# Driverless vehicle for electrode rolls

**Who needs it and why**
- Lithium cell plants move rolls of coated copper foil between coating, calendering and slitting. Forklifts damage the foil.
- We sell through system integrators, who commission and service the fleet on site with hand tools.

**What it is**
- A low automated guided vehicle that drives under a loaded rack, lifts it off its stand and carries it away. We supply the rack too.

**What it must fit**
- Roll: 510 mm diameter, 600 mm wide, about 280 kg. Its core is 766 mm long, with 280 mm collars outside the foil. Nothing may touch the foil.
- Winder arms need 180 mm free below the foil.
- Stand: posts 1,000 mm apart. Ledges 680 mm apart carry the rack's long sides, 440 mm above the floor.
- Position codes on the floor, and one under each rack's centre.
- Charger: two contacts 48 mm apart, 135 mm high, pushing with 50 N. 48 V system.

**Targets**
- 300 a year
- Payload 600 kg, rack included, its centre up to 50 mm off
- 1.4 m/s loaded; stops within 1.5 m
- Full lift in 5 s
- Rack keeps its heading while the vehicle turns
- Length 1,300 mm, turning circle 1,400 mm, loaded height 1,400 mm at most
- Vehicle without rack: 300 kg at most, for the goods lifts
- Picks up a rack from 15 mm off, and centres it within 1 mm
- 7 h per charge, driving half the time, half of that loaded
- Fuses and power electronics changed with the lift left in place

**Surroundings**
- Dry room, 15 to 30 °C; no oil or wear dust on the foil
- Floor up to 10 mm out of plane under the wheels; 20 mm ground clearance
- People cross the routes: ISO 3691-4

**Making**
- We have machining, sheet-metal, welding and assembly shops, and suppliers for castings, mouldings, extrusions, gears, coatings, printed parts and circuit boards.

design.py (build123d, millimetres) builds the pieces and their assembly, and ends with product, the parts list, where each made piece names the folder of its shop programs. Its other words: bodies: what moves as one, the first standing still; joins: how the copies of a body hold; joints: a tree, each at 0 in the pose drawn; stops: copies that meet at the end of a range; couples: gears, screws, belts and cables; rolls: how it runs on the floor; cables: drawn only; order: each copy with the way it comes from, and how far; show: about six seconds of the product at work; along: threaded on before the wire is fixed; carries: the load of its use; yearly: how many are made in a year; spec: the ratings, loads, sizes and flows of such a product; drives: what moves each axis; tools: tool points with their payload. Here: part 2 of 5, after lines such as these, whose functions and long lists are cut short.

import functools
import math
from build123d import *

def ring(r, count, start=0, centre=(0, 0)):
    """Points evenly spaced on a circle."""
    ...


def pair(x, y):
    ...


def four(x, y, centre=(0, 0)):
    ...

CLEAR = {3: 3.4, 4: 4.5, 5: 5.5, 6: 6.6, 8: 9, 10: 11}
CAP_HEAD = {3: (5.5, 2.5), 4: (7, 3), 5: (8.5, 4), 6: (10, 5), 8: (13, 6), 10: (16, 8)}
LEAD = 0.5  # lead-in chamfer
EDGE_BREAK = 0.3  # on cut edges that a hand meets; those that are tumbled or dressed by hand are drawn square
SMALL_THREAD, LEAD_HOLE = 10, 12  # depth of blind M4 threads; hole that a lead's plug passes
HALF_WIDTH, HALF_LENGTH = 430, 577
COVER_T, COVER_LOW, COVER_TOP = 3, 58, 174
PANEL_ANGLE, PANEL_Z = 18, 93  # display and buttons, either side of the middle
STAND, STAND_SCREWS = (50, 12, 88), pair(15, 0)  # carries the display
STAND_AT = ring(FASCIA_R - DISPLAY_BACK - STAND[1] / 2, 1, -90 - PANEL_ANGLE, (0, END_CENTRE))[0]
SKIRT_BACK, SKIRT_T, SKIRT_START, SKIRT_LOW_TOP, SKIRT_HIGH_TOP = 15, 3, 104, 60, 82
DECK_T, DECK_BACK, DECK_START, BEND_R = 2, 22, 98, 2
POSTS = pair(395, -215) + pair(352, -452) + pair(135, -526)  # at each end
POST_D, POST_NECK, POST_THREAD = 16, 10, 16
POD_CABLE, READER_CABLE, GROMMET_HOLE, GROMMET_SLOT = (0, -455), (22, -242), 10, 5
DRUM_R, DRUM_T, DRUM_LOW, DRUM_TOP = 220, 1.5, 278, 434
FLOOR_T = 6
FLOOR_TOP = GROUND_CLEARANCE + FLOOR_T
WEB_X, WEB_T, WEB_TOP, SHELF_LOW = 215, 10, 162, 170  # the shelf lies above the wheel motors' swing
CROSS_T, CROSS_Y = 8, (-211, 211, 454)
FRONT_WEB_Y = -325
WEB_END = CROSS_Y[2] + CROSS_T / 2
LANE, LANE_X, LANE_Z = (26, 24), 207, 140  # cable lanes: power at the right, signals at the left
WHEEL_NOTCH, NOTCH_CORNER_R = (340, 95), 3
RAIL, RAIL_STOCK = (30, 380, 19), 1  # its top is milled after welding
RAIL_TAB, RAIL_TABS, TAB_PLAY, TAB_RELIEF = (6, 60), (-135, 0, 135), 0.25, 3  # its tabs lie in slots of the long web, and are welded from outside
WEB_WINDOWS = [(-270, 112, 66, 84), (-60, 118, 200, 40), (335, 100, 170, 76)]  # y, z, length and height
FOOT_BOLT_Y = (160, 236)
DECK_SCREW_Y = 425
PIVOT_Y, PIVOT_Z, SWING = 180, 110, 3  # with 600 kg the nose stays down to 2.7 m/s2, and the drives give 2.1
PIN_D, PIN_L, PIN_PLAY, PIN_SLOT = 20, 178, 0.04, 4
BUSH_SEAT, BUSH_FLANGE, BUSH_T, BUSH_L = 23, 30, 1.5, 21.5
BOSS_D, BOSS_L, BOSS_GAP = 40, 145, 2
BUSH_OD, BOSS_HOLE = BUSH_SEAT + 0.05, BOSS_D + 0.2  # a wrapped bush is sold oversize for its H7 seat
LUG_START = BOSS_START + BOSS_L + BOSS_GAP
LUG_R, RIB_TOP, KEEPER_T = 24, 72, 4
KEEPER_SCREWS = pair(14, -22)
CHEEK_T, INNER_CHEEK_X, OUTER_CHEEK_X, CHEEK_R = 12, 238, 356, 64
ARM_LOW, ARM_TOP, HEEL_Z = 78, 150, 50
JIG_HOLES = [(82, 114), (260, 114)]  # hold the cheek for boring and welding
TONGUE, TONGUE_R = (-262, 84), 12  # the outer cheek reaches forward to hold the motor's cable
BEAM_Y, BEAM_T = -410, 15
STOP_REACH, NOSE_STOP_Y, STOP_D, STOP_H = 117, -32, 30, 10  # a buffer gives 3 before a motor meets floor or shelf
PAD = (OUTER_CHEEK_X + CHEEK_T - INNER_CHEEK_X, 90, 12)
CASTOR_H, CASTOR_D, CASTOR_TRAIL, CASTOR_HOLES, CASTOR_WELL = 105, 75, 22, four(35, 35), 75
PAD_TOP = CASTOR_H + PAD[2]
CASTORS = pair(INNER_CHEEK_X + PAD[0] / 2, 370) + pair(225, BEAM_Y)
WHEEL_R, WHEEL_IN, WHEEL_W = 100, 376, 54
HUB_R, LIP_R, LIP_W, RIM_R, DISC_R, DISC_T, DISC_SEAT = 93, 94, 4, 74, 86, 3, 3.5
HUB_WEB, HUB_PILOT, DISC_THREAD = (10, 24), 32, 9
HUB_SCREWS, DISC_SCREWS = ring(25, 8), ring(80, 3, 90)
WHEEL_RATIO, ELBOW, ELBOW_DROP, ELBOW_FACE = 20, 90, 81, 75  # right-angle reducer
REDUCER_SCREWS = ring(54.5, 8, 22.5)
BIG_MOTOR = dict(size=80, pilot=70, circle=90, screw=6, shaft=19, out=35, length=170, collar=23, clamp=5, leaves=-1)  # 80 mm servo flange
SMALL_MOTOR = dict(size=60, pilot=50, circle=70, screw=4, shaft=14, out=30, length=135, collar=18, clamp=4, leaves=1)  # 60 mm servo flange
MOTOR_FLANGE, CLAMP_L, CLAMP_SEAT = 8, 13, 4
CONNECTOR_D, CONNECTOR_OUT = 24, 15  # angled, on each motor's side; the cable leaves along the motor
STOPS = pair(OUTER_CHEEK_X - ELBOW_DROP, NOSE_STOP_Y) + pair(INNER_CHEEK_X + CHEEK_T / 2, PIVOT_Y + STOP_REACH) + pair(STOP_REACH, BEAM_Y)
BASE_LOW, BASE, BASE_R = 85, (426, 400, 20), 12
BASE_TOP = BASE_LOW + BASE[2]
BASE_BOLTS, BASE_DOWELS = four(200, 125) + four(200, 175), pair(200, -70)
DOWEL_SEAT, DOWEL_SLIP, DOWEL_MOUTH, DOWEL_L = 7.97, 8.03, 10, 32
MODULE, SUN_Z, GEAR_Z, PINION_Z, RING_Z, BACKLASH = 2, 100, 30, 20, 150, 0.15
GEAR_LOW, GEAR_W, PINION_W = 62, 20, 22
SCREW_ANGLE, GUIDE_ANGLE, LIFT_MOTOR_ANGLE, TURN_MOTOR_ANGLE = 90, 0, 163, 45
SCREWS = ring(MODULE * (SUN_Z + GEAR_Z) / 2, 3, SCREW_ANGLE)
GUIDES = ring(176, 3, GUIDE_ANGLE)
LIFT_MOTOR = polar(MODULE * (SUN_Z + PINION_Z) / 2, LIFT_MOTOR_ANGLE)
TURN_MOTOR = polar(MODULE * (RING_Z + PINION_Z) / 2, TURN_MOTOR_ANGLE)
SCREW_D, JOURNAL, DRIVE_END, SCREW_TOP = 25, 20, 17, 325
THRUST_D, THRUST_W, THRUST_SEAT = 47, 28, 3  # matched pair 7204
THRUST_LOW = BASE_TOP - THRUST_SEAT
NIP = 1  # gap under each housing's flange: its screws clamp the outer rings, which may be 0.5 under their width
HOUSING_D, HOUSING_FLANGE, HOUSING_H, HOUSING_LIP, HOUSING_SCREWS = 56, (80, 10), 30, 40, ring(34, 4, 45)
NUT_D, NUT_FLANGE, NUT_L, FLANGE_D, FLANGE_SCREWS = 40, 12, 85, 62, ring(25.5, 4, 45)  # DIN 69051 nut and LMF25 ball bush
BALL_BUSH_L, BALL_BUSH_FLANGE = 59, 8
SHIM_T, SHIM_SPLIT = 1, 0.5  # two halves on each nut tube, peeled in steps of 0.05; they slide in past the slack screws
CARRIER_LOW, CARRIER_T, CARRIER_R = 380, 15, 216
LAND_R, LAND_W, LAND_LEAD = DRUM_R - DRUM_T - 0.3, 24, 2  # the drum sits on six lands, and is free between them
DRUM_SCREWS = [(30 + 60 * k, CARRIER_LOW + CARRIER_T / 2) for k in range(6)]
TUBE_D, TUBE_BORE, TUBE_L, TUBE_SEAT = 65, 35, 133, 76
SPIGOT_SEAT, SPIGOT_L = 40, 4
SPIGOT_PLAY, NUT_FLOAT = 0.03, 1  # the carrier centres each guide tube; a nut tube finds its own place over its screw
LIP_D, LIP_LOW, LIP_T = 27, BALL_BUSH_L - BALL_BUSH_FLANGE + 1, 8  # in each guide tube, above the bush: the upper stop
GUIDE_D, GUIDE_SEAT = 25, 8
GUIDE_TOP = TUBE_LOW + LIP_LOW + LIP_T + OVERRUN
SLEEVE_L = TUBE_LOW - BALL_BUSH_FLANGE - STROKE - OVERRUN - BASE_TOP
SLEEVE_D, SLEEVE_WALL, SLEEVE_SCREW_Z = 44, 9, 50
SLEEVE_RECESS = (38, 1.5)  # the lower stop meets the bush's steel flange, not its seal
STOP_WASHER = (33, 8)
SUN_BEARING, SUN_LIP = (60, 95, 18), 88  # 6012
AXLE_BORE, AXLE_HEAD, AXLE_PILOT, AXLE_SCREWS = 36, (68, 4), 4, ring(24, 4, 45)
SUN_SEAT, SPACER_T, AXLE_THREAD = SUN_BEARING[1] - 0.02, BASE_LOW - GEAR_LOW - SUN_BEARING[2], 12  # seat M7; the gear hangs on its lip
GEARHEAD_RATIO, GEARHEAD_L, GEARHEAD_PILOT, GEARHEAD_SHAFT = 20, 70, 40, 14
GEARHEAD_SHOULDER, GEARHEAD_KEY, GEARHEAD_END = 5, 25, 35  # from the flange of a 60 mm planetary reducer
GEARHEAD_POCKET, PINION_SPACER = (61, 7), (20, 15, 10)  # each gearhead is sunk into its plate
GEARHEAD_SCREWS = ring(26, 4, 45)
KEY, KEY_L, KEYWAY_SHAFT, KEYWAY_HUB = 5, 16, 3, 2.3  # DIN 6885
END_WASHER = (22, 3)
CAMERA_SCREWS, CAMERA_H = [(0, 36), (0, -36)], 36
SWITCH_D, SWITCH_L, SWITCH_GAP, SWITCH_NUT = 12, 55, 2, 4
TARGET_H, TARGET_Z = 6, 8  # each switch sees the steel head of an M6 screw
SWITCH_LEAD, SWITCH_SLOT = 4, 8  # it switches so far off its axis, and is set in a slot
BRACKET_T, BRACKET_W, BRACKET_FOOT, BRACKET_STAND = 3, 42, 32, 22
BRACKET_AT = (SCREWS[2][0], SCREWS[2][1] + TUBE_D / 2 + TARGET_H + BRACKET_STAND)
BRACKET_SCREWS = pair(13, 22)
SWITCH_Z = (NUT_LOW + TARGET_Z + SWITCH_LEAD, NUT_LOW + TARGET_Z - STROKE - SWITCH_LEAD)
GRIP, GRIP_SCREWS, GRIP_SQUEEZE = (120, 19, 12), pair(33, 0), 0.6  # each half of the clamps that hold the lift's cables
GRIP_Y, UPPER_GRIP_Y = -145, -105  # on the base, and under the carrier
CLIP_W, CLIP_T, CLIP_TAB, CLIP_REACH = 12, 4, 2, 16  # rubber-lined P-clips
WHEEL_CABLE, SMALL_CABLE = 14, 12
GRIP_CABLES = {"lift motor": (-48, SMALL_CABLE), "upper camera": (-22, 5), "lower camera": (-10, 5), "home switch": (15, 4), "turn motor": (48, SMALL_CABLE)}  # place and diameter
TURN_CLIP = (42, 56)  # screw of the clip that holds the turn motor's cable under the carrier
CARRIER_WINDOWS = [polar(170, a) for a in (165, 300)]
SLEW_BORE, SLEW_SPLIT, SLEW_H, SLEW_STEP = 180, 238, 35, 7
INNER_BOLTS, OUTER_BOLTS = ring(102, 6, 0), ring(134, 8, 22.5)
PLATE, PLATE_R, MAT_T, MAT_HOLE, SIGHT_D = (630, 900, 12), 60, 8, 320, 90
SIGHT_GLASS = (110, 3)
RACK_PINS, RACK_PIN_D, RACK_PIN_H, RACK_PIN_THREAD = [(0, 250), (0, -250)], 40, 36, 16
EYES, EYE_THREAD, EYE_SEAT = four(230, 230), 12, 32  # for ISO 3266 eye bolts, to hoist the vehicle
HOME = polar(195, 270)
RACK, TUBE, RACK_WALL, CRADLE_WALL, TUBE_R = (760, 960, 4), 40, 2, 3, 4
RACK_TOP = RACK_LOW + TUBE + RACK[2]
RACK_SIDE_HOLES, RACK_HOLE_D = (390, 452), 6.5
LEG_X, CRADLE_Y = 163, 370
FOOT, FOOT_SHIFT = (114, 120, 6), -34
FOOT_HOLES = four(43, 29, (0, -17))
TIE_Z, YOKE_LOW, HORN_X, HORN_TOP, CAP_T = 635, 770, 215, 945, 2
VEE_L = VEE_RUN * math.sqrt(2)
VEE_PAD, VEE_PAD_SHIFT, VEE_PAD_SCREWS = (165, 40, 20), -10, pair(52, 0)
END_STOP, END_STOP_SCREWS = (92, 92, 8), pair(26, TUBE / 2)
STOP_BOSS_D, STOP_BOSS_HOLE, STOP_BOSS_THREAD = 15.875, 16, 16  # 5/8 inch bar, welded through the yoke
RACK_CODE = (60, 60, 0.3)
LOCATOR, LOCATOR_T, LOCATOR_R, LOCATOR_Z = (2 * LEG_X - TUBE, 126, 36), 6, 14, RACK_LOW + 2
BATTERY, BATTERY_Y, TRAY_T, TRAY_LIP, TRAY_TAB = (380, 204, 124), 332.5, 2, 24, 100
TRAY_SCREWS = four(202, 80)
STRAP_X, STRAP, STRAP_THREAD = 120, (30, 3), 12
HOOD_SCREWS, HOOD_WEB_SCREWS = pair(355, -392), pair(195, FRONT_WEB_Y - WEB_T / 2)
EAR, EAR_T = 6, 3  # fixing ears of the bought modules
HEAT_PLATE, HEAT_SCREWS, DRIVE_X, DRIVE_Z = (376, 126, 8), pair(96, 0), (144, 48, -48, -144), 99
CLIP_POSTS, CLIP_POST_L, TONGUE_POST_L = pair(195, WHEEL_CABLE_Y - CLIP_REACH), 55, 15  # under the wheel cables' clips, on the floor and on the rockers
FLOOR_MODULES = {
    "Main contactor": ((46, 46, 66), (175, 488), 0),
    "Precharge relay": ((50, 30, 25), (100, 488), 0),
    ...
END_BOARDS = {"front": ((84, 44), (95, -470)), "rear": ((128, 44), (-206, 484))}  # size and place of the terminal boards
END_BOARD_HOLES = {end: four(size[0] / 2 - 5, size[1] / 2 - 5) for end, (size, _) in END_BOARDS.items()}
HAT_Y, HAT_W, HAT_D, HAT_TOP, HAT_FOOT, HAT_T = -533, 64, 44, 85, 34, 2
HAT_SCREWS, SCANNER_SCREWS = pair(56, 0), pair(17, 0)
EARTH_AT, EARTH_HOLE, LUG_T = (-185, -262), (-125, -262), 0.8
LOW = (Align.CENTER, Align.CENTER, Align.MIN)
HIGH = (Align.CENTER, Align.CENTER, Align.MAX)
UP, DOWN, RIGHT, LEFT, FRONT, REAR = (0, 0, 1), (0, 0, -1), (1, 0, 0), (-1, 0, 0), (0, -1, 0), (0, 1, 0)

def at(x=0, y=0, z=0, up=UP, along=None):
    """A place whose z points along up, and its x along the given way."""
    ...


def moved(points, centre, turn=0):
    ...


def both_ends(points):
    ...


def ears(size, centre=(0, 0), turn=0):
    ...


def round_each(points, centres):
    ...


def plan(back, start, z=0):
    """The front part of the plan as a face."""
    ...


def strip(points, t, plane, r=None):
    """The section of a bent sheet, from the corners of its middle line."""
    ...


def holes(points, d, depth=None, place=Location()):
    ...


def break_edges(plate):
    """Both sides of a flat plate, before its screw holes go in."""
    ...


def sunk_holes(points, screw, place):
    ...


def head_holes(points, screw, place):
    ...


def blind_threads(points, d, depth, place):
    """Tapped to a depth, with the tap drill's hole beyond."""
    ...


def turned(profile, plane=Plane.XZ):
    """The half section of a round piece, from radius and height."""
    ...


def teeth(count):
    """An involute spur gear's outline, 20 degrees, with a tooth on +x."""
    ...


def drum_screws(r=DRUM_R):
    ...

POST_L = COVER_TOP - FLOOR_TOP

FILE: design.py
POST_PROFILE = [(POST_D / 2, 0), (POST_D / 2, POST_L - COVER_T), (POST_NECK / 2, POST_L - COVER_T), (POST_NECK / 2, POST_L)]


def make_cover_post():  # the deck bears on its neck, not on the plastic
    with BuildPart() as post:
        revolve(turned([(0, 0), *POST_PROFILE, (0, POST_L)]), Axis.Z)
        blind_threads([(0, 0)], 6, POST_THREAD, at(z=POST_L))
        blind_threads([(0, 0)], 6, POST_THREAD, at(up=DOWN))
    return post.part


# ---------------------------------------------------------------- frame

FLOOR_THREADS = {
    6: STOPS,
    5: moved(TRAY_SCREWS, (0, BATTERY_Y)) + both_ends(moved(HAT_SCREWS, (0, HAT_Y))) + CLIP_POSTS + [EARTH_AT],
    4: [p for module in FLOOR_MODULES.values() for p in ears(*module)],
    3: [p for end, (_, centre) in END_BOARDS.items() for p in moved(END_BOARD_HOLES[end], centre)],
}
STAND_FEET = moved(STAND_SCREWS, STAND_AT, -PANEL_ANGLE)
FLOOR_SUNK = [(x, -y) for x, y in both_ends(POSTS) + STAND_FEET]  # seen from below


def make_floor_plate():
    half = plan(SKIRT_BACK + SKIRT_T, 0)
    with BuildPart() as floor:
        with BuildSketch() as outline:
            add([half, half.rotate(Axis.Z, 180)])
            with Locations(*pair(HALF_WIDTH, 0)):
                RectangleRounded(2 * (HALF_WIDTH - WHEEL_NOTCH[0]), 2 * WHEEL_NOTCH[1], 10, mode=Mode.SUBTRACT)
            fillet(outline.vertices().filter_by(lambda v: abs(v.Y) < SKIRT_START and abs(v.X) > WHEEL_IN), NOTCH_CORNER_R)
            with Locations(*CASTORS):
                Circle(CASTOR_WELL, mode=Mode.SUBTRACT)
            Circle(SIGHT_D / 2, mode=Mode.SUBTRACT)
            with Locations((0, BATTERY_Y)):
                RectangleRounded(300, 150, 20, mode=Mode.SUBTRACT)
        extrude(amount=FLOOR_T)
        break_edges(floor)
        holes(ring(14, 6, 0, FLOOR_MODULES["Speaker"][1]), 7)
        holes([EARTH_HOLE], GROMMET_HOLE)
        for d, points in FLOOR_THREADS.items():
            holes(points, d)
        sunk_holes(FLOOR_SUNK, 6, at(up=DOWN))
    return floor.part


WEB_THREADS = [(-y, SHELF_LOW) for y in FOOT_BOLT_Y] + [(y, COVER_TOP) for y in (*FOOT_BOLT_Y, DECK_SCREW_Y)]
EDGE_THREAD = 14


def make_long_web():
    front, step = FRONT_WEB_Y - WEB_T, DECK_START + 6
    with BuildPart() as web:
        with BuildSketch():
            Polygon((front, FLOOR_TOP), (WEB_END, FLOOR_TOP), (WEB_END, COVER_TOP), (step, COVER_TOP), (step - 12, SHELF_LOW), (front, SHELF_LOW), align=None)
            for y, z, length, height in WEB_WINDOWS:
                with Locations((y, z)):
                    RectangleRounded(length, height, 15, mode=Mode.SUBTRACT)
            with Locations(*[(y, BASE_LOW - RAIL[2]) for y in RAIL_TABS]):  # the rail's tabs bear on the slots' sills
                RectangleRounded(RAIL_TAB[1] + 2 * (TAB_RELIEF + TAB_PLAY), RAIL[2] + RAIL_STOCK + TAB_PLAY, TAB_RELIEF, align=(Align.CENTER, Align.MIN), mode=Mode.SUBTRACT)
        extrude(amount=WEB_T)
        holes([(PIVOT_Y, PIVOT_Z)], PIN_D)
        for y, z in WEB_THREADS:
            blind_threads([(0, 0)], 6, EDGE_THREAD, at(y, z, WEB_T / 2, REAR))
    return web.part


def web_outline(top):
    with BuildSketch() as outline:
        with Locations((0, FLOOR_TOP)):
            Rectangle(2 * WEB_X, top - FLOOR_TOP, align=(Align.CENTER, Align.MIN))
        with Locations(*pair(WEB_X, LANE_Z)):
            RectangleRounded(2 * LANE[0], LANE[1], 8, mode=Mode.SUBTRACT)
    return outline.sketch


def make_cross_web():
    with BuildPart() as web:
        extrude(web_outline(WEB_TOP), amount=CROSS_T)
        with BuildSketch():
            with Locations(*pair(95, 103)):
                RectangleRounded(140, 70, 15)
        extrude(amount=CROSS_T, mode=Mode.SUBTRACT)
        blind_threads(pair(STRAP_X, 0), 5, STRAP_THREAD, at(0, WEB_TOP, CROSS_T / 2, REAR))
    return web.part


FRONT_WEB_THREADS = [(x, 0) for x, _ in HOOD_WEB_SCREWS]
LANE_THREAD = 10  # short, as these holes stand over the cable lanes


def make_front_web():
    with BuildPart() as web:
        extrude(web_outline(SHELF_LOW), amount=WEB_T)
        holes([(0, PIVOT_Z)], PIN_D)
        holes(moved(HEAT_SCREWS, (0, DRIVE_Z)), CLEAR[6])
        blind_threads(FRONT_WEB_THREADS, 6, LANE_THREAD, at(0, SHELF_LOW, WEB_T / 2, REAR))
    return web.part


def make_pivot_lug():
    with BuildPart() as lug:
        with BuildSketch():
            Circle(LUG_R)
            Rectangle(2 * LUG_R, PIVOT_Z - FLOOR_TOP, align=(Align.CENTER, Align.MAX))
        extrude(amount=WEB_T)
        Hole(PIN_D / 2)
        holes(KEEPER_SCREWS, 5)
    return lug.part


def make_outrigger():
    with BuildPart() as rib:
        Box(LUG_START - WEB_T, RIB_TOP - FLOOR_TOP, WEB_T, align=Align.MIN)
    return rib.part


RAIL_X = WEB_X - RAIL[0] / 2
RAIL_THREADS = [(0, y) for x, y in BASE_BOLTS if x > 0]
RAIL_DOWELS = both_ends([(0, BASE_DOWELS[0][1])])  # one rail serves left and right


def make_lift_rail():
    with BuildPart() as rail:
        Box(*RAIL, align=HIGH)
        with Locations(*[(RAIL[0] / 2, y, RAIL_STOCK) for y in RAIL_TABS]):
            Box(*RAIL_TAB, RAIL[2] + RAIL_STOCK, align=(Align.MIN, Align.CENTER, Align.MAX))
        holes(RAIL_THREADS, 10)
        holes(RAIL_DOWELS, DOWEL_SEAT)
    return rail.part


# ---------------------------------------------------------------- suspension

PIN_PROFILE = [(0, 0), (PIN_D / 2 - 1, 0), ((PIN_D - PIN_PLAY) / 2, 1), ((PIN_D - PIN_PLAY) / 2, PIN_L - 1), (PIN_D / 2 - 1, PIN_L), (0, PIN_L)]
KEEPER_Z = LUG_START + WEB_T
KEEPER_PLAY = 0.5  # each side of the keeper, so that it seats on the lug and never on the pin
KEEPER_SLOT = KEEPER_T + 2 * KEEPER_PLAY


def make_pivot_pin():
    with BuildPart() as pin:
        revolve(turned(PIN_PROFILE), Axis.Z)
        with Locations((0, PIN_SLOT - PIN_D / 2, KEEPER_Z - KEEPER_PLAY)):
            Box(PIN_D, PIN_D, KEEPER_SLOT, align=(Align.CENTER, Align.MAX, Align.MIN), mode=Mode.SUBTRACT)
    return pin.part


def make_keeper():
    with BuildPart() as keeper:
        with BuildSketch():
            with Locations((0, PIN_SLOT - PIN_D / 2 - 0.2)):
                RectangleRounded(2 * LUG_R - 2, 25, 3, align=(Align.CENTER, Align.MAX))
        extrude(amount=KEEPER_T)
        holes(KEEPER_SCREWS, CLEAR[5])
    return keeper.part


def make_pivot_boss():
    seat, r = BUSH_SEAT / 2, BOSS_D / 2
    end = [(seat, 1), (seat + 1, 0), (r - 1, 0), (r, 1)]
    with BuildPart() as boss:
        revolve(turned(end + [(x, BOSS_L - z) for x, z in end[::-1]]), Axis.Z)
    return boss.part


def make_pivot_bush():
    with BuildPart() as bush:
        Cylinder(BUSH_FLANGE / 2, BUSH_T, align=LOW)
        Cylinder(BUSH_OD / 2, BUSH_L - BUSH_T, align=HIGH)
        Hole(PIN_D / 2)
    return bush.part


ARM_END = CASTORS[0][1] + PAD[1] / 2
ARM_TAIL = [(ARM_END - PAD[1] - 3, PAD_TOP), (ARM_END, PAD_TOP), (ARM_END, PAD_TOP + 16), (ARM_END - PAD[1], ARM_TOP)]


def make_outer_cheek():
    with BuildPart() as cheek:
        with BuildSketch():
            Polygon((0, ARM_LOW), (270, ARM_LOW), *ARM_TAIL, (0, ARM_TOP), align=None)
            with Locations((0, WHEEL_R)):
                Circle(CHEEK_R)
            y, z = TONGUE
            Polygon((0, z - TONGUE_R), (0, WHEEL_R + TONGUE_R), (y, z + TONGUE_R), (y, z - TONGUE_R), align=None)
            with Locations(TONGUE):
                Circle(TONGUE_R)
        extrude(amount=CHEEK_T)
        holes([TONGUE], 5)
        holes([(0, WHEEL_R)], ELBOW)
        holes([(PIVOT_Y, PIVOT_Z)], BOSS_HOLE)
        holes(moved(REDUCER_SCREWS, (0, WHEEL_R)), CLEAR[6])
        holes(JIG_HOLES, 8.5)
    return cheek.part


def make_inner_cheek():
    heel, nose = PIVOT_Y + STOP_REACH, PIVOT_Y - 34
    with BuildPart() as cheek:
        with BuildSketch() as outline:
            Polygon((nose, ARM_LOW), (heel - 50, ARM_LOW), (heel - 15, HEEL_Z), (heel + 18, HEEL_Z), *ARM_TAIL, (nose, ARM_TOP), align=None)
            fillet(outline.vertices().group_by(Axis.X)[0], 25)
        extrude(amount=CHEEK_T)
        holes([(PIVOT_Y, PIVOT_Z)], BOSS_HOLE)
    return cheek.part


def make_beam():
    tip = CASTORS[2][0] + PAD[0] / 2
    half = [(70, ARM_LOW), (STOP_REACH - 15, HEEL_Z), (STOP_REACH + 18, HEEL_Z), (tip - PAD[0] - 4, PAD_TOP), (tip, PAD_TOP), (tip, PAD_TOP + 16), (tip - PAD[0], ARM_TOP)]
    with BuildPart() as beam:
        with BuildSketch():
            Polygon(*half, *[(-x, z) for x, z in half[::-1]], align=None)
        extrude(amount=BEAM_T)
        holes([(0, PIVOT_Z)], BOSS_HOLE)
    return beam.part


def make_castor_pad():
    with BuildPart() as pad:
        Box(*PAD, align=LOW)
        holes(CASTOR_HOLES, 8)
    return pad.part


def make_bump_stop():
    with BuildPart() as stop:
        Cylinder(STOP_D / 2, STOP_H, align=LOW)
        Cylinder(3, FLOOR_T, align=HIGH)
    return stop.part


def make_castor_plate():
    with BuildPart() as plate:
        with BuildSketch():
            RectangleRounded(90, 90, 8)
        extrude(amount=-5)
        Cylinder(36, 12, align=HIGH)  # upper race
        Cylinder(8, 22, align=HIGH)  # king pin
        with Locations((0, 0, -22)):
            Cylinder(11, 3, align=HIGH)
        holes(CASTOR_HOLES, CLEAR[8])
    return plate.part


def make_castor_fork():
    axle = CASTOR_D / 2 - CASTOR_H
    with BuildPart() as fork:
        with Locations((0, 0, -12.1)):
            Cylinder(36, 9.8, align=HIGH)
        with BuildSketch(Plane.YZ):  # the blade between the two wheels
            Polygon((34, -20), (-30, -20), (CASTOR_TRAIL - 14, axle), (CASTOR_TRAIL + 14, axle), align=None)
            with Locations((CASTOR_TRAIL, axle)):
                Circle(14)
        extrude(amount=7.3, both=True)
        Cylinder(8.05, 25, align=HIGH, mode=Mode.SUBTRACT)
        with Locations((0, 0, -21.9)):
            Cylinder(11.5, 4, align=HIGH, mode=Mode.SUBTRACT)
        holes([(CASTOR_TRAIL, axle)], 15.1, place=at(up=RIGHT))
    return fork.part


def make_castor_wheels():
    with BuildPart() as wheels:
        with Locations((0, 0, 17.5), (0, 0, -17.5)):
            Cylinder(CASTOR_D / 2, 20)
        fillet(wheels.edges().filter_by(GeomType.CIRCLE), 3)
        with Locations((0, 0, 27.5), (0, 0, -27.5)):
            Cylinder(27, 6, mode=Mode.SUBTRACT)
        Cylinder(7.5, 54)
    return wheels.part


# ---------------------------------------------------------------- drives

HUB_OUTSIDE = [(HUB_R - 1, 0), (HUB_R, 1), (HUB_R, WHEEL_W - LIP_W), (LIP_R, WHEEL_W - LIP_W), (LIP_R, WHEEL_W - LEAD), (LIP_R - LEAD, WHEEL_W)]
HUB_DISH = [(DISC_R + EDGE_BREAK, WHEEL_W), (DISC_R, WHEEL_W - EDGE_BREAK), (DISC_R, WHEEL_W - DISC_SEAT),
            (RIM_R + EDGE_BREAK, WHEEL_W - DISC_SEAT), (RIM_R, WHEEL_W - DISC_SEAT - EDGE_BREAK), (RIM_R, HUB_WEB[1])]
HUB_BACK = [(HUB_PILOT / 2, HUB_WEB[1]), (HUB_PILOT / 2, HUB_WEB[0] + LEAD), (HUB_PILOT / 2 + LEAD, HUB_WEB[0]), (RIM_R, HUB_WEB[0]), (RIM_R, EDGE_BREAK), (RIM_R + EDGE_BREAK, 0)]


def make_wheel_hub():
    with BuildPart() as hub:
        revolve(turned(HUB_OUTSIDE + HUB_DISH + HUB_BACK), Axis.Z)
        holes(HUB_SCREWS, CLEAR[6])
        blind_threads(DISC_SCREWS, 3, DISC_THREAD, at(z=WHEEL_W - DISC_SEAT))
    return hub.part


def make_tread():
    width = WHEEL_W - LIP_W
    with BuildPart() as tread:
        revolve(turned([(HUB_R, 1), (WHEEL_R - 3, 1), (WHEEL_R, 4), (WHEEL_R, width - 3), (WHEEL_R - 3, width), (HUB_R, width)]), Axis.Z)
    return tread.part


def make_wheel_disc():
    with BuildPart() as disc:
        Cylinder(DISC_R - 0.4, DISC_T, align=LOW)
        sunk_holes(DISC_SCREWS, 3, at(z=DISC_T))
    return disc.part


def motor_screws(motor):
    return ring(motor["circle"] / 2, 4, 45)


ENCODER_L = 24


def motor_plug(motor):
    """The mouth of the connector for power, brake and encoder."""
    way = motor["leaves"]
    return at(motor["size"] / 2 + CONNECTOR_OUT, 0, 16 + ENCODER_L - motor["length"] + way * CONNECTOR_D / 2, (0, 0, way))


def servo_stator(motor):
    """Flange, stator and brake of a servo motor; the flange's face lies on z = 0."""
    size, length = motor["size"], motor["length"] - ENCODER_L
    with BuildPart() as stator:
        with BuildSketch():
            RectangleRounded(size, size, 4)
        extrude(amount=-length)
        with Locations(*[(x, y, -MOTOR_FLANGE) for x, y in four(size / 2, size / 2)]):  # flutes that lead to the screws
            Box(0.36 * size, 0.36 * size, length, align=HIGH, mode=Mode.SUBTRACT)
        Cylinder(motor["pilot"] / 2 - 0.02, 3, align=LOW)
        with Locations(motor_plug(motor)):
            Cylinder(CONNECTOR_D / 2, CONNECTOR_D, align=HIGH)
            Box(CONNECTOR_OUT, CONNECTOR_D - 2, CONNECTOR_D, align=(Align.MAX, Align.CENTER, Align.MAX))
        holes(motor_screws(motor), CLEAR[motor["screw"]])
        Hole(motor["shaft"] / 2 + 0.05)
        for top, depth, r in ((18, 0.5 * length, 0.26 * size), (length - 22, 6, 0.34 * size)):  # air gap, brake
            with Locations((0, 0, 0.3 - top)):
                Cylinder(r + 0.3, depth + 0.6, align=HIGH, mode=Mode.SUBTRACT)
    return stator.part


def servo_rotor(motor):
    size, length = motor["size"], motor["length"] - ENCODER_L
    with BuildPart() as rotor:
        with Locations((0, 0, motor["out"])):
            Cylinder(motor["shaft"] / 2, motor["out"] + length + 10, align=HIGH)
        chamfer(rotor.edges().sort_by(Axis.Z)[-1], LEAD)
        for top, depth, r in ((18, 0.5 * length, 0.26 * size), (length - 22, 6, 0.34 * size), (length + 6, 2, 0.3 * size)):  # magnets, brake disc, code disc
            with Locations((0, 0, -top)):
                Cylinder(r, depth, align=HIGH)
    return rotor.part


def servo_encoder(motor):
    size = motor["size"]
    with BuildPart() as cap:
        with Locations((0, 0, ENCODER_L - motor["length"])):
            Cylinder(0.46 * size, ENCODER_L, align=HIGH)
            fillet(cap.edges().sort_by(Axis.Z)[0], 4)
            Cylinder(0.33 * size, 12, align=HIGH, mode=Mode.SUBTRACT)
    return cap.part


def make_wheel_motor_stator():
    return servo_stator(BIG_MOTOR)


def make_wheel_motor_rotor():
    return servo_rotor(BIG_MOTOR)


def make_wheel_motor_encoder():
    return servo_encoder(BIG_MOTOR)


def make_small_motor_stator():
    return servo_stator(SMALL_MOTOR)


def make_small_motor_rotor():
    return servo_rotor(SMALL_MOTOR)


def make_small_motor_encoder():
    return servo_encoder(SMALL_MOTOR)


OUTPUT_FACE = WHEEL_IN + HUB_WEB[0] - OUTER_CHEEK_X
ELBOW_INPUT = at(ELBOW_FACE, 0, -ELBOW_DROP, RIGHT)
ELBOW_MOTOR = at(ELBOW_FACE, 0, -ELBOW_DROP, LEFT, UP)


def clamp_seat(motor):
    return at(motor["shaft"] / 2 + motor["clamp"] / 2 + 2.5, CLAMP_SEAT, 5 + CLAMP_L / 2, REAR)


def clamp_room(motor, place):
    """Room for the collar behind the motor's flange, and the hole for its key."""
    with Locations(place):
        Cylinder(motor["collar"] + 1, CLAMP_L + 6, align=LOW, mode=Mode.SUBTRACT)
    with Locations(place * clamp_seat(motor)):
        Cylinder(motor["clamp"], motor["size"], align=LOW, mode=Mode.SUBTRACT)


def make_wheel_reducer_case():
    """The mounting face lies on z = 0; the motor comes from +x."""
    with BuildPart() as case:
        Cylinder(ELBOW / 2 - 0.02, 14, align=LOW)
        chamfer(case.edges().sort_by(Axis.Z)[-1], 1)
        Cylinder(59, 10, align=HIGH)
        Cylinder(ELBOW / 2 - 1, ELBOW_DROP, align=HIGH)
        with Locations((0, 0, -ELBOW_DROP)):
            Box(ELBOW, ELBOW, ELBOW)
        with Locations(ELBOW_INPUT):
            Box(BIG_MOTOR["size"], BIG_MOTOR["size"], ELBOW_FACE - ELBOW / 2, align=HIGH)
            Cylinder(BIG_MOTOR["pilot"] / 2, 4, align=HIGH, mode=Mode.SUBTRACT)
            Cylinder(15.05, ELBOW_FACE + 15.2, align=HIGH, mode=Mode.SUBTRACT)
        holes(motor_screws(BIG_MOTOR), 6, 16, ELBOW_INPUT)
        holes(REDUCER_SCREWS, 6, 10.5)
        clamp_room(BIG_MOTOR, ELBOW_MOTOR)
        with Locations((0, 0, -22.1)):
            Cylinder(31.55, 40, align=LOW, mode=Mode.SUBTRACT)
        Cylinder(15.1, ELBOW_DROP, align=HIGH, mode=Mode.SUBTRACT)
    return case.part


def make_wheel_reducer_output():
    with BuildPart() as output:
        with Locations((0, 0, OUTPUT_FACE)):
            Cylinder(31.5, OUTPUT_FACE + 22, align=HIGH)
            Cylinder(HUB_PILOT / 2 - 0.02, 6, align=LOW)
        chamfer(output.edges().sort_by(Axis.Z)[-1], LEAD)
        Cylinder(15, ELBOW_DROP - 15.5, align=HIGH)
        holes(HUB_SCREWS, 6, 14, at(z=OUTPUT_FACE))
    return output.part


def clamp_hub(motor, r, length):
    """A reducer's input hub with its slit collar, from the motor's flange at z = 0."""
    screw = motor["clamp"]
    with BuildPart() as hub:
        with Locations((0, 0, 5)):
            Cylinder(r, length - 5, align=LOW)
            Cylinder(motor["collar"], CLAMP_L, align=LOW)
            Box(motor["collar"], 1.5, CLAMP_L + 4, align=(Align.MIN, Align.CENTER, Align.MIN), mode=Mode.SUBTRACT)
        Cylinder(motor["shaft"] / 2, motor["out"] + 1, align=LOW, mode=Mode.SUBTRACT)
        with Locations(clamp_seat(motor)):
            Cylinder(screw / 2, 20, align=HIGH, mode=Mode.SUBTRACT)
            Cylinder(CLEAR[screw] / 2, CLAMP_SEAT, align=HIGH, mode=Mode.SUBTRACT)
            Cylinder(CAP_HEAD[screw][0] / 2 + 0.3, 20, align=LOW, mode=Mode.SUBTRACT)
    return hub.part


def make_wheel_reducer_input():
    return clamp_hub(BIG_MOTOR, 15, ELBOW_FACE + 15)


def make_gearhead_case():
    """The mounting face lies on z = 0."""
    size = SMALL_MOTOR["size"]
    with BuildPart() as case:
        Cylinder(GEARHEAD_PILOT / 2 - 0.02, 3, align=LOW)
        chamfer(case.edges().sort_by(Axis.Z)[-1], LEAD)
        Cylinder(size / 2, GEARHEAD_L, align=HIGH)
        with BuildSketch(Plane.XY.offset(-GEARHEAD_L)):
            RectangleRounded(size, size, 4)
        extrude(amount=20)
        holes(GEARHEAD_SCREWS, 5, 12)
        holes(motor_screws(SMALL_MOTOR), 4, 10, at(z=-GEARHEAD_L))
        holes([(0, 0)], SMALL_MOTOR["pilot"], 4, at(z=-GEARHEAD_L))
        holes([(0, 0)], 24.1, 35, at(z=-GEARHEAD_L))
        clamp_room(SMALL_MOTOR, at(z=-GEARHEAD_L))
        with Locations((0, 0, -14.9)):
            Cylinder(18.1, 20.2, align=HIGH, mode=Mode.SUBTRACT)
        Hole(8.55)
    return case.part


def key_seat(d, z):
    with BuildSketch(Plane((d / 2 - KEYWAY_SHAFT, 0, z), x_dir=UP, z_dir=RIGHT)) as seat:
        SlotOverall(KEY_L, KEY)
    return seat.sketch


def make_gearhead_output():
    with BuildPart() as shaft:
        Cylinder(GEARHEAD_SHAFT / 2 - 0.01, GEARHEAD_END, align=LOW)
        chamfer(shaft.edges().sort_by(Axis.Z)[-1], LEAD)
        with Locations((0, 0, -15)):
            Cylinder(8.5, GEARHEAD_SHOULDER + 15, align=LOW)
            Cylinder(18, 20, align=HIGH)  # planet carrier
        extrude(key_seat(GEARHEAD_SHAFT, GEARHEAD_KEY), amount=KEY, mode=Mode.SUBTRACT)
        holes([(0, 0)], 5, 12, at(z=GEARHEAD_END))
    return shaft.part


def make_gearhead_input():
    return clamp_hub(SMALL_MOTOR, 12, GEARHEAD_L - 35.5)


def make_key():
    with BuildPart() as key:
        with BuildSketch():
            SlotOverall(KEY_L, KEY)
        extrude(amount=KEY)
    return key.part


# ---------------------------------------------------------------- lift


def keyed_gear(count, width, bore):
    with BuildPart() as gear:
        extrude(teeth(count), amount=width, dir=UP)
        for place in (at(z=width), at(up=DOWN)):
            with Locations(place):
                CounterSinkHole(bore / 2, bore / 2 + LEAD, counter_sink_angle=90)
        Box(bore / 2 + KEYWAY_HUB, KEY, width, align=(Align.MIN, Align.CENTER, Align.MIN), mode=Mode.SUBTRACT)
    return gear.part


def make_screw_gear():
    return keyed_gear(GEAR_Z, GEAR_W, DRIVE_END)


def make_pinion():
    return keyed_gear(PINION_Z, PINION_W, GEARHEAD_SHAFT)


SUN_BORE = [(SUN_SEAT / 2 + LEAD, 0), (SUN_SEAT / 2, LEAD), (SUN_SEAT / 2, SUN_BEARING[2]), (SUN_LIP / 2, SUN_BEARING[2]), (SUN_LIP / 2, GEAR_W)]


def make_sun_gear():
    with BuildPart() as gear:
        extrude(teeth(SUN_Z), amount=GEAR_W, dir=UP)
        revolve(turned([(0, 0), *SUN_BORE, (0, GEAR_W)]), Axis.Z, mode=Mode.SUBTRACT)
    return gear.part


AXLE_L = BASE_LOW + AXLE_PILOT - 0.5 - GEAR_LOW
AXLE_OUTSIDE = [(AXLE_HEAD[0] / 2, -AXLE_HEAD[1]), (AXLE_HEAD[0] / 2, 0), (SUN_BEARING[0] / 2 - 0.01, 0), (SUN_BEARING[0] / 2 - 0.01, AXLE_L - 1), (SUN_BEARING[0] / 2 - 1, AXLE_L)]


def make_sun_axle():
    with BuildPart() as axle:
        revolve(turned([*AXLE_OUTSIDE, (AXLE_BORE / 2, AXLE_L), (AXLE_BORE / 2, -AXLE_HEAD[1])]), Axis.Z)
        blind_threads(AXLE_SCREWS, 5, AXLE_THREAD, at(z=AXLE_L))
    return axle.part


def washer(outside, bore, t):
    with BuildPart() as disc:
        Cylinder(outside / 2, t, align=LOW)
        Hole(bore / 2)
    return disc.part

def make_axle_spacer():
    return washer(AXLE_HEAD[0], SUN_BEARING[0] + 0.4, SPACER_T)


def make_pinion_spacer():
    return washer(*PINION_SPACER)


def make_nut_shim():
    """One half; its slots open toward the split."""
    with BuildPart() as shim:
        with BuildSketch():
            Circle(TUBE_D / 2)
            Circle(SPIGOT_SEAT / 2, mode=Mode.SUBTRACT)
            x, y = FLANGE_SCREWS[0]
            with Locations((0, y), (0, -y)):
                SlotCenterToCenter(2 * x, CLEAR[6], mode=Mode.SUBTRACT)
            split(bisect_by=Plane.YZ.offset(SHIM_SPLIT / 2))
        extrude(amount=SHIM_T)
    return shim.part


def make_end_washer():
    return washer(END_WASHER[0], CLEAR[5], END_WASHER[1])


def make_stop_washer():
    return washer(STOP_WASHER[0], CLEAR[8], STOP_WASHER[1])


def make_stop_sleeve():
    with BuildPart() as sleeve:
        Cylinder(SLEEVE_D / 2, SLEEVE_L, align=LOW)
        Hole(SLEEVE_D / 2 - SLEEVE_WALL)
        holes([(0, 0)], *SLEEVE_RECESS, at(z=SLEEVE_L))
        holes([(0, SLEEVE_SCREW_Z)], 5, 2 * SLEEVE_WALL, at(y=-SLEEVE_D / 2, up=FRONT))
    return sleeve.part


def bearing_ring(bore, outside, width, inner):
    split = bore / 2 + (outside - bore) * 0.17
    with BuildPart() as race:
        Cylinder(split if inner else outside / 2, width, align=LOW)
        Hole(bore / 2 if inner else split + 0.1)
        if not inner:  # the seals lie below the faces
            with Locations((0, 0, 0), (0, 0, width)):
                Cylinder(outside / 2 - (outside - bore) * 0.15, 1, mode=Mode.SUBTRACT)
    return race.part


def make_sun_bearing_inner():
    return bearing_ring(*SUN_BEARING, True)


def make_sun_bearing_outer():
    return bearing_ring(*SUN_BEARING, False)


def make_thrust_bearing_inner():
    return bearing_ring(JOURNAL, THRUST_D, THRUST_W, True)


def make_thrust_bearing_outer():
    return bearing_ring(JOURNAL, THRUST_D, THRUST_W, False)


HOUSING_OUTSIDE = [(HOUSING_FLANGE[0] / 2, 0), (HOUSING_FLANGE[0] / 2, HOUSING_FLANGE[1]), (HOUSING_D / 2, HOUSING_FLANGE[1]), (HOUSING_D / 2, HOUSING_H - 1), (HOUSING_D / 2 - 1, HOUSING_H)]
HOUSING_DEPTH = THRUST_W - THRUST_SEAT - NIP
HOUSING_BORE = [(THRUST_D / 2 + LEAD, 0), (THRUST_D / 2, LEAD), (THRUST_D / 2, HOUSING_DEPTH), (HOUSING_LIP / 2, HOUSING_DEPTH), (HOUSING_LIP / 2, HOUSING_H)]


def make_bearing_housing():
    with BuildPart() as housing:
        revolve(turned(HOUSING_OUTSIDE + HOUSING_BORE[::-1]), Axis.Z)
        holes(HOUSING_SCREWS, CLEAR[6])
    return housing.part


def make_ball_screw():
    """Drawn at its height above the floor."""
    shoulder, seat, end = THRUST_LOW + THRUST_W, GEAR_LOW + GEAR_W, GEAR_LOW + 0.5
    r, j, e = SCREW_D / 2, JOURNAL / 2, DRIVE_END / 2 - 0.01
    with BuildPart() as screw:
        revolve(turned([(0, end), (e - LEAD, end), (e, end + LEAD), (e, seat), (j - LEAD, seat), (j, seat + LEAD), (j, shoulder), (r, shoulder), (r, SCREW_TOP - 1), (r - 1, SCREW_TOP), (0, SCREW_TOP)]), Axis.Z)
        extrude(key_seat(DRIVE_END, GEAR_LOW + GEAR_W / 2), amount=KEY, mode=Mode.SUBTRACT)
        holes([(0, 0)], 5, 12, at(z=end))
    return screw.part


def make_ball_nut():
    with BuildPart() as nut:
        Cylinder(NUT_D / 2 - 0.02, NUT_L - NUT_FLANGE, align=LOW)
        chamfer(nut.edges().sort_by(Axis.Z)[-1], 0.8)
        Cylinder(FLANGE_D / 2, NUT_FLANGE, align=HIGH)
        Hole(SCREW_D / 2)
        holes(FLANGE_SCREWS, CLEAR[6])
    return nut.part


def make_lock_nut():
    with BuildPart() as nut:  # KM4
        Cylinder(16, 6, align=HIGH)
        chamfer(nut.edges().sort_by(Axis.Z)[-1], 2.5)
        with PolarLocations(16, 4):
            Box(4, 4, 20, mode=Mode.SUBTRACT)
        Hole(JOURNAL / 2)
    return nut.part


def make_ball_bush():
    with BuildPart() as bush:
        Cylinder(NUT_D / 2 - 0.02, BALL_BUSH_L - BALL_BUSH_FLANGE, align=LOW)
        chamfer(bush.edges().sort_by(Axis.Z)[-1], 0.8)
        Cylinder(FLANGE_D / 2, BALL_BUSH_FLANGE, align=HIGH)
        Hole(GUIDE_D / 2 + 0.02)
        holes(FLANGE_SCREWS, CLEAR[5])
        holes(FLANGE_SCREWS, 9, 5.1, at(z=-BALL_BUSH_FLANGE))
    return bush.part


SPIGOT_TOP = TUBE_L + SPIGOT_L
TUBE_MOUTH = [(NUT_D / 2 + LEAD, 0), (NUT_D / 2, LEAD)]
NUT_SEAT = [*TUBE_MOUTH, (NUT_D / 2, TUBE_SEAT), (TUBE_BORE / 2, TUBE_SEAT)]
BUSH_BORE = [*TUBE_MOUTH, (NUT_D / 2, LIP_LOW), (LIP_D / 2, LIP_LOW)]
STOP_BORE = [(TUBE_BORE / 2, SPIGOT_TOP), (TUBE_BORE / 2, LIP_LOW + LIP_T), (LIP_D / 2, LIP_LOW + LIP_T)]
TUBE_THREAD = 16


def spigot(play):
    r = (SPIGOT_SEAT - play) / 2
    return [(r - LEAD, SPIGOT_TOP), (r, SPIGOT_TOP - LEAD), (r, TUBE_L), (TUBE_D / 2, TUBE_L)]


def carrier_tube(screw, bore, play):
    with BuildPart() as tube:
        revolve(turned([(TUBE_D / 2, 0), *bore, *spigot(play)]), Axis.Z)
        blind_threads(FLANGE_SCREWS, screw, TUBE_THREAD, at(up=DOWN))
        blind_threads(FLANGE_SCREWS, 6, TUBE_THREAD, at(z=TUBE_L))
    return tube.part


TARGET_SEAT = at(0, TUBE_D / 2, TARGET_Z, REAR)
TUBE_WALL = (TUBE_D - NUT_D) / 2


def make_nut_tube():
    plain = carrier_tube(6, [*NUT_SEAT, (TUBE_BORE / 2, SPIGOT_TOP)], NUT_FLOAT)
    with BuildPart() as tube:
        add(plain)
        holes([(0, 0)], 6, TUBE_WALL + 1, TARGET_SEAT)
    return tube.part


def make_guide_tube():
    return carrier_tube(5, BUSH_BORE + STOP_BORE[::-1], SPIGOT_PLAY)


GUIDE_L, GUIDE_THREADS = GUIDE_TOP - BASE_TOP + GUIDE_SEAT, {8: 18, 10: 22}


def make_guide_post():
    with BuildPart() as post:
        Cylinder(GUIDE_D / 2, GUIDE_L, align=LOW)
        chamfer(post.edges().filter_by(GeomType.CIRCLE), 1)
        blind_threads([(0, 0)], 8, GUIDE_THREADS[8], at(z=GUIDE_L))
        blind_threads([(0, 0)], 10, GUIDE_THREADS[10], at(up=DOWN))
    return post.part


GUIDE_SEAT_D, GEARHEAD_HOLE, GEARHEAD_SEAT, CAMERA_HOLE = GUIDE_D + 0.02, 24, GEARHEAD_POCKET[1] + 4, 32
BASE_THREADS = {6: round_each(HOUSING_SCREWS, SCREWS), 5: moved(BRACKET_SCREWS, BRACKET_AT) + moved(GRIP_SCREWS, (0, GRIP_Y)), 4: CAMERA_SCREWS}
LIFT_GEARHEAD_SCREWS = moved(GEARHEAD_SCREWS, LIFT_MOTOR, LIFT_MOTOR_ANGLE)
TURN_GEARHEAD_SCREWS = moved(GEARHEAD_SCREWS, TURN_MOTOR, TURN_MOTOR_ANGLE)


def make_lift_base():
    top, under = at(z=BASE[2]), at(up=DOWN)
    flipped = lambda points: [(x, -y) for x, y in points]
    with BuildPart() as base:
        with BuildSketch():
            RectangleRounded(*BASE[:2], BASE_R)
        extrude(amount=BASE[2])
        holes(SCREWS, HOUSING_LIP)
        holes(SCREWS, THRUST_D, THRUST_SEAT, top)
        holes(GUIDES, CLEAR[10])
        holes(GUIDES, GUIDE_SEAT_D, GUIDE_SEAT, top)
        holes([LIFT_MOTOR], GEARHEAD_HOLE)
        holes([LIFT_MOTOR], *GEARHEAD_POCKET, top)
        holes([LIFT_MOTOR], GEARHEAD_PILOT, GEARHEAD_SEAT, top)
        head_holes(flipped(LIFT_GEARHEAD_SCREWS), 5, under)
        Hole(CAMERA_HOLE / 2)
        Hole(SUN_BEARING[0] / 2, AXLE_PILOT)
        head_holes(AXLE_SCREWS, 5, top)
        holes(BASE_BOLTS, CLEAR[10])
        with Locations(*[at(x, y, up=DOWN) for x, y in BASE_DOWELS]):
            CounterSinkHole(DOWEL_SLIP / 2, DOWEL_MOUTH / 2, counter_sink_angle=90)
        for d, points in BASE_THREADS.items():
            holes(points, d)
    return base.part


CARRIER_THREADS = {8: INNER_BOLTS, 5: [*moved(GRIP_SCREWS, (0, UPPER_GRIP_Y)), TURN_CLIP], 4: CAMERA_SCREWS}
TUBE_SCREWS = round_each(FLANGE_SCREWS, SCREWS + GUIDES)


def make_carrier():
    with BuildPart() as carrier:
        with BuildSketch():
            with PolarLocations(0, len(DRUM_SCREWS), DRUM_SCREWS[0][0] - 90):
                Rectangle(DRUM_R, LAND_W, align=(Align.MIN, Align.CENTER))
            Circle(LAND_R, mode=Mode.INTERSECT)
            Circle(CARRIER_R)
        extrude(amount=CARRIER_T)
        revolve(turned([(LAND_R - LAND_LEAD, CARRIER_T), (LAND_R, CARRIER_T - LAND_LEAD), (LAND_R, CARRIER_T)]), Axis.Z, mode=Mode.SUBTRACT)
        holes(SCREWS + GUIDES, TUBE_BORE)
        holes(SCREWS + GUIDES, SPIGOT_SEAT, SPIGOT_L + LEAD)
        holes(CARRIER_WINDOWS, 64)
        Hole(CAMERA_HOLE / 2)
        head_holes(TUBE_SCREWS, 6, at(z=CARRIER_T))
        holes([TURN_MOTOR], GEARHEAD_PILOT)
        holes([TURN_MOTOR], *GEARHEAD_POCKET)
        holes(TURN_GEARHEAD_SCREWS, CLEAR[5])
        holes([HOME], SWITCH_D + 0.5)
        for d, points in CARRIER_THREADS.items():
            holes(points, d)
        for place in drum_screws(LAND_R):
            blind_threads([(0, 0)], 4, SMALL_THREAD, Location((0, 0, -CARRIER_LOW)) * place)
    return carrier.part


def make_switch_bracket():
    m, top = BRACKET_T / 2, SWITCH_Z[0] + 18 - BASE_TOP
    section = strip([(m, top), (m, m), (BRACKET_FOOT, m)], BRACKET_T, Plane.YZ)
    with BuildPart() as bracket:
        extrude(section, amount=BRACKET_W / 2, both=True)
        holes(BRACKET_SCREWS, CLEAR[5])
        with BuildSketch(Plane.XZ):
            with Locations(*[(0, z - BASE_TOP) for z in SWITCH_Z]):
                SlotCenterToCenter(SWITCH_SLOT, SWITCH_D + 0.5, rotation=90)
        extrude(amount=BRACKET_T, both=True, mode=Mode.SUBTRACT)
    return bracket.part


def make_cable_clamp():
    """One half; its grooves lie along z, in the face at y = 0."""
    with BuildPart() as half:
        with BuildSketch():
            Rectangle(*GRIP[:2], align=(Align.CENTER, Align.MIN))
            for x, d in GRIP_CABLES.values():
                with Locations((x, -GRIP_SQUEEZE / 2)):
                    Circle(d / 2, mode=Mode.SUBTRACT)
        extrude(amount=GRIP[2] / 2, both=True)
        holes(GRIP_SCREWS, CLEAR[5], place=at(up=FRONT))
    return half.part


def p_clip(d):
    """Its screw is the z axis, and the cable runs along x."""
    r = d / 2 + CLIP_T
    with BuildPart() as clip:
        with BuildSketch(Plane.YZ):
            with Locations((CLIP_REACH, r)):
                Circle(r)
            with Locations((CLIP_REACH, 0)):
                Rectangle(CLIP_REACH + CLIP_W / 2, CLIP_TAB, align=(Align.MAX, Align.MIN))
            with Locations((CLIP_REACH, r)):
                Circle(d / 2, mode=Mode.SUBTRACT)
        extrude(amount=CLIP_W / 2, both=True)
        Hole(CLEAR[5] / 2)
    return clip.part


def make_wheel_cable_clip():
    return p_clip(WHEEL_CABLE)


def make_turn_cable_clip():
    return p_clip(SMALL_CABLE)


def make_proximity_switch():
    """Its sensing face lies on z = 0."""
    with BuildPart() as switch:
        Cylinder(SWITCH_D / 2, SWITCH_L, align=HIGH)
    return switch.part


def make_switch_nut():
    with BuildPart() as nut:
        with BuildSketch():
            RegularPolygon(8.5, 6, major_radius=False)
            Circle(SWITCH_D / 2, mode=Mode.SUBTRACT)
        extrude(amount=SWITCH_NUT)
    return nut.part


def make_code_camera():
    """Its flange lies on z = 0, the lens looks down."""
    with BuildPart() as camera:
        with BuildSketch():
            RectangleRounded(54, 84, 5)
        extrude(amount=EAR_T)
        with BuildSketch():
            RectangleRounded(54, 54, 5)
        extrude(amount=CAMERA_H)
        Cylinder(14, 40, align=HIGH)
        with Locations((0, 0, -40)):
            Cylinder(11, 4, mode=Mode.SUBTRACT)
        holes(CAMERA_SCREWS, CLEAR[4])
    return camera.part


# ---------------------------------------------------------------- turntable


def make_slewing_inner():  # shifted in its bolt holes to set the backlash
    r = SLEW_SPLIT / 2
    middle = (SLEW_H + SLEW_STEP) / 2
    with BuildPart() as inner:
        revolve(turned([(SLEW_BORE / 2, 0), (r, 0), (r, middle - 7), (r + 7, middle), (r, middle + 7), (r, SLEW_H), (SLEW_BORE / 2, SLEW_H)]), Axis.Z)
        head_holes(INNER_BOLTS, 8, at(z=SLEW_H))
    return inner.part


def make_slewing_outer():
    r = SLEW_SPLIT / 2 + 0.1
    middle = (SLEW_H - SLEW_STEP) / 2
    with BuildPart() as outer:
        extrude(teeth(RING_Z), amount=PINION_W + 2, dir=UP)
        Cylinder(MODULE * RING_Z / 2 - 4, SLEW_H, align=LOW)
        revolve(turned([(0, 0), (r, 0), (r, middle - 7), (r + 7, middle), (r, middle + 7), (r, SLEW_H), (0, SLEW_H)]), Axis.Z, mode=Mode.SUBTRACT)
        holes(OUTER_BOLTS, 8, 20, at(z=SLEW_H))
    return outer.part


def make_lift_plate():
    with BuildPart() as plate:
        with BuildSketch():
            RectangleRounded(*PLATE[:2], PLATE_R)
        extrude(amount=PLATE[2])
        Hole(SIGHT_D / 2)
        break_edges(plate)
        holes(OUTER_BOLTS, CLEAR[8])
        holes([HOME], 6)
        holes(EYES, EYE_THREAD)
        sunk_holes(RACK_PINS, 10, at(up=DOWN))
    return plate.part


def make_lift_mat():
    with BuildPart() as mat:
        with BuildSketch():
            RectangleRounded(*PLATE[:2], PLATE_R)
        extrude(amount=MAT_T)
        Hole(MAT_HOLE / 2)
        holes(RACK_PINS, RACK_PIN_D + 6)
        holes(EYES, EYE_SEAT)
    return mat.part


def make_sight_glass():
    with BuildPart() as glass:
        Cylinder(SIGHT_GLASS[0] / 2, SIGHT_GLASS[1], align=LOW)
    return glass.part


RACK_PIN_PROFILE = [(RACK_PIN_D / 2 - 0.2, 0), (RACK_PIN_D / 2 - 0.2, MAT_T + 10), (2, RACK_PIN_H)]  # the point catches a rack that is 18 off; the shank passes right through its locator


def make_rack_pin():
    with BuildPart() as pin:
        revolve(turned([(0, 0), *RACK_PIN_PROFILE, (0, RACK_PIN_H)]), Axis.Z)
        blind_threads([(0, 0)], 10, RACK_PIN_THREAD, at(up=DOWN))
    return pin.part


# ---------------------------------------------------------------- rack


def box_tube(length, wall, mitred=False):
    """Along x, over its longest side, which lies at -y when it is mitred."""
    with BuildPart() as tube:
        with BuildSketch(Plane.YZ):
            RectangleRounded(TUBE, TUBE, TUBE_R)
            RectangleRounded(TUBE - 2 * wall, TUBE - 2 * wall, TUBE_R - wall, mode=Mode.SUBTRACT)
        extrude(amount=length / 2, both=True)
        if mitred:
            with BuildSketch():
                Polygon((length / 2 + 1, -TUBE / 2 - 1), (length / 2 - TUBE - 1, TUBE / 2 + 1), (TUBE + 1 - length / 2, TUBE / 2 + 1), (-length / 2 - 1, -TUBE / 2 - 1), align=None)
            extrude(amount=TUBE, both=True, mode=Mode.INTERSECT)
    return tube.part


TUBE_LENGTHS = {
    "rack side": RACK[1],
    "rack end": RACK[0],
    "rack bearer": RACK[1] - 2 * TUBE,
    "leg": YOKE_LOW - RACK_TOP - FOOT[2],
    "tie": 2 * LEG_X - TUBE,
    "yoke": 2 * HORN_X - TUBE,
    "horn": HORN_TOP - YOKE_LOW - 2 * CAP_T,
    "vee": VEE_L,
}
SIDE_HOLES = [p for y in RACK_SIDE_HOLES for p in pair(y, 0)]
VEE_HOLES = moved(VEE_PAD_SCREWS, (VEE_PAD_SHIFT, 0))


def make_rack_side():
    tube = box_tube(TUBE_LENGTHS["rack side"], RACK_WALL, True)
    with BuildPart() as side:
        add(tube)
        holes(SIDE_HOLES, RACK_HOLE_D, 2 * RACK_WALL, at(y=-TUBE / 2, up=FRONT))
    return side.part


def make_rack_end():
    return box_tube(TUBE_LENGTHS["rack end"], RACK_WALL, True)


def make_rack_bearer():
    return box_tube(TUBE_LENGTHS["rack bearer"], RACK_WALL)


RACK_HOLES = both_ends(round_each(FOOT_HOLES, pair(LEG_X, -CRADLE_Y)))


def make_rack_plate():
    with BuildPart() as plate:
        with BuildSketch():
            RectangleRounded(*RACK[:2], 2)
        extrude(amount=RACK[2])
        break_edges(plate)
        holes(RACK_HOLES, CLEAR[8])
    return plate.part


def locator(slot):
    length, width, height = LOCATOR
    m, y = LOCATOR_T / 2, (width - LOCATOR_T) / 2
    section = strip([(-y, height), (-y, m), (y, m), (y, height)], LOCATOR_T, Plane.YZ, LOCATOR_R)
    with BuildPart() as channel:
        extrude(section, amount=length / 2, both=True)
        with BuildSketch():
            SlotCenterToCenter(slot, RACK_PIN_D + 0.4, rotation=90) if slot else Circle(RACK_PIN_D / 2 + 0.2)
        extrude(amount=LOCATOR_T, mode=Mode.SUBTRACT)
    return channel.part


def make_hole_locator():
    return locator(0)


def make_slot_locator():
    return locator(10)


def make_cradle_foot():
    with BuildPart() as foot:
        with BuildSketch():
            with Locations((0, FOOT_SHIFT)):
                RectangleRounded(*FOOT[:2], 5)
        extrude(amount=FOOT[2])
        holes(FOOT_HOLES, CLEAR[8])
        Hole(4)  # vents the leg
    return foot.part


def make_cradle_leg():
    return box_tube(TUBE_LENGTHS["leg"], CRADLE_WALL)


def make_cradle_tie():
    return box_tube(TUBE_LENGTHS["tie"], CRADLE_WALL)


def make_cradle_yoke():
    tube = box_tube(TUBE_LENGTHS["yoke"], CRADLE_WALL)
    with BuildPart() as yoke:
        add(tube)
        holes([(x, 0) for x, _ in END_STOP_SCREWS], STOP_BOSS_HOLE, place=at(up=FRONT))
    return yoke.part


def make_stop_boss():
    with BuildPart() as boss:
        Cylinder(STOP_BOSS_D / 2, TUBE, align=HIGH)
        blind_threads([(0, 0)], 8, STOP_BOSS_THREAD, at())
    return boss.part


def make_rack_code():
    with BuildPart() as label:
        Box(*RACK_CODE, align=HIGH)
    return label.part


def make_cradle_horn():
    return box_tube(TUBE_LENGTHS["horn"], CRADLE_WALL)


def make_cradle_vee():
    tube = box_tube(TUBE_LENGTHS["vee"], CRADLE_WALL, True)
    with BuildPart() as vee:
        add(tube)
        holes(VEE_HOLES, CLEAR[6], 2 * CRADLE_WALL, at(y=-TUBE / 2, up=FRONT))
    return vee.part


def make_tube_cap():
    with BuildPart() as cap:
        with BuildSketch():
            RectangleRounded(TUBE, TUBE, TUBE_R)
        extrude(amount=CAP_T)
    return cap.part
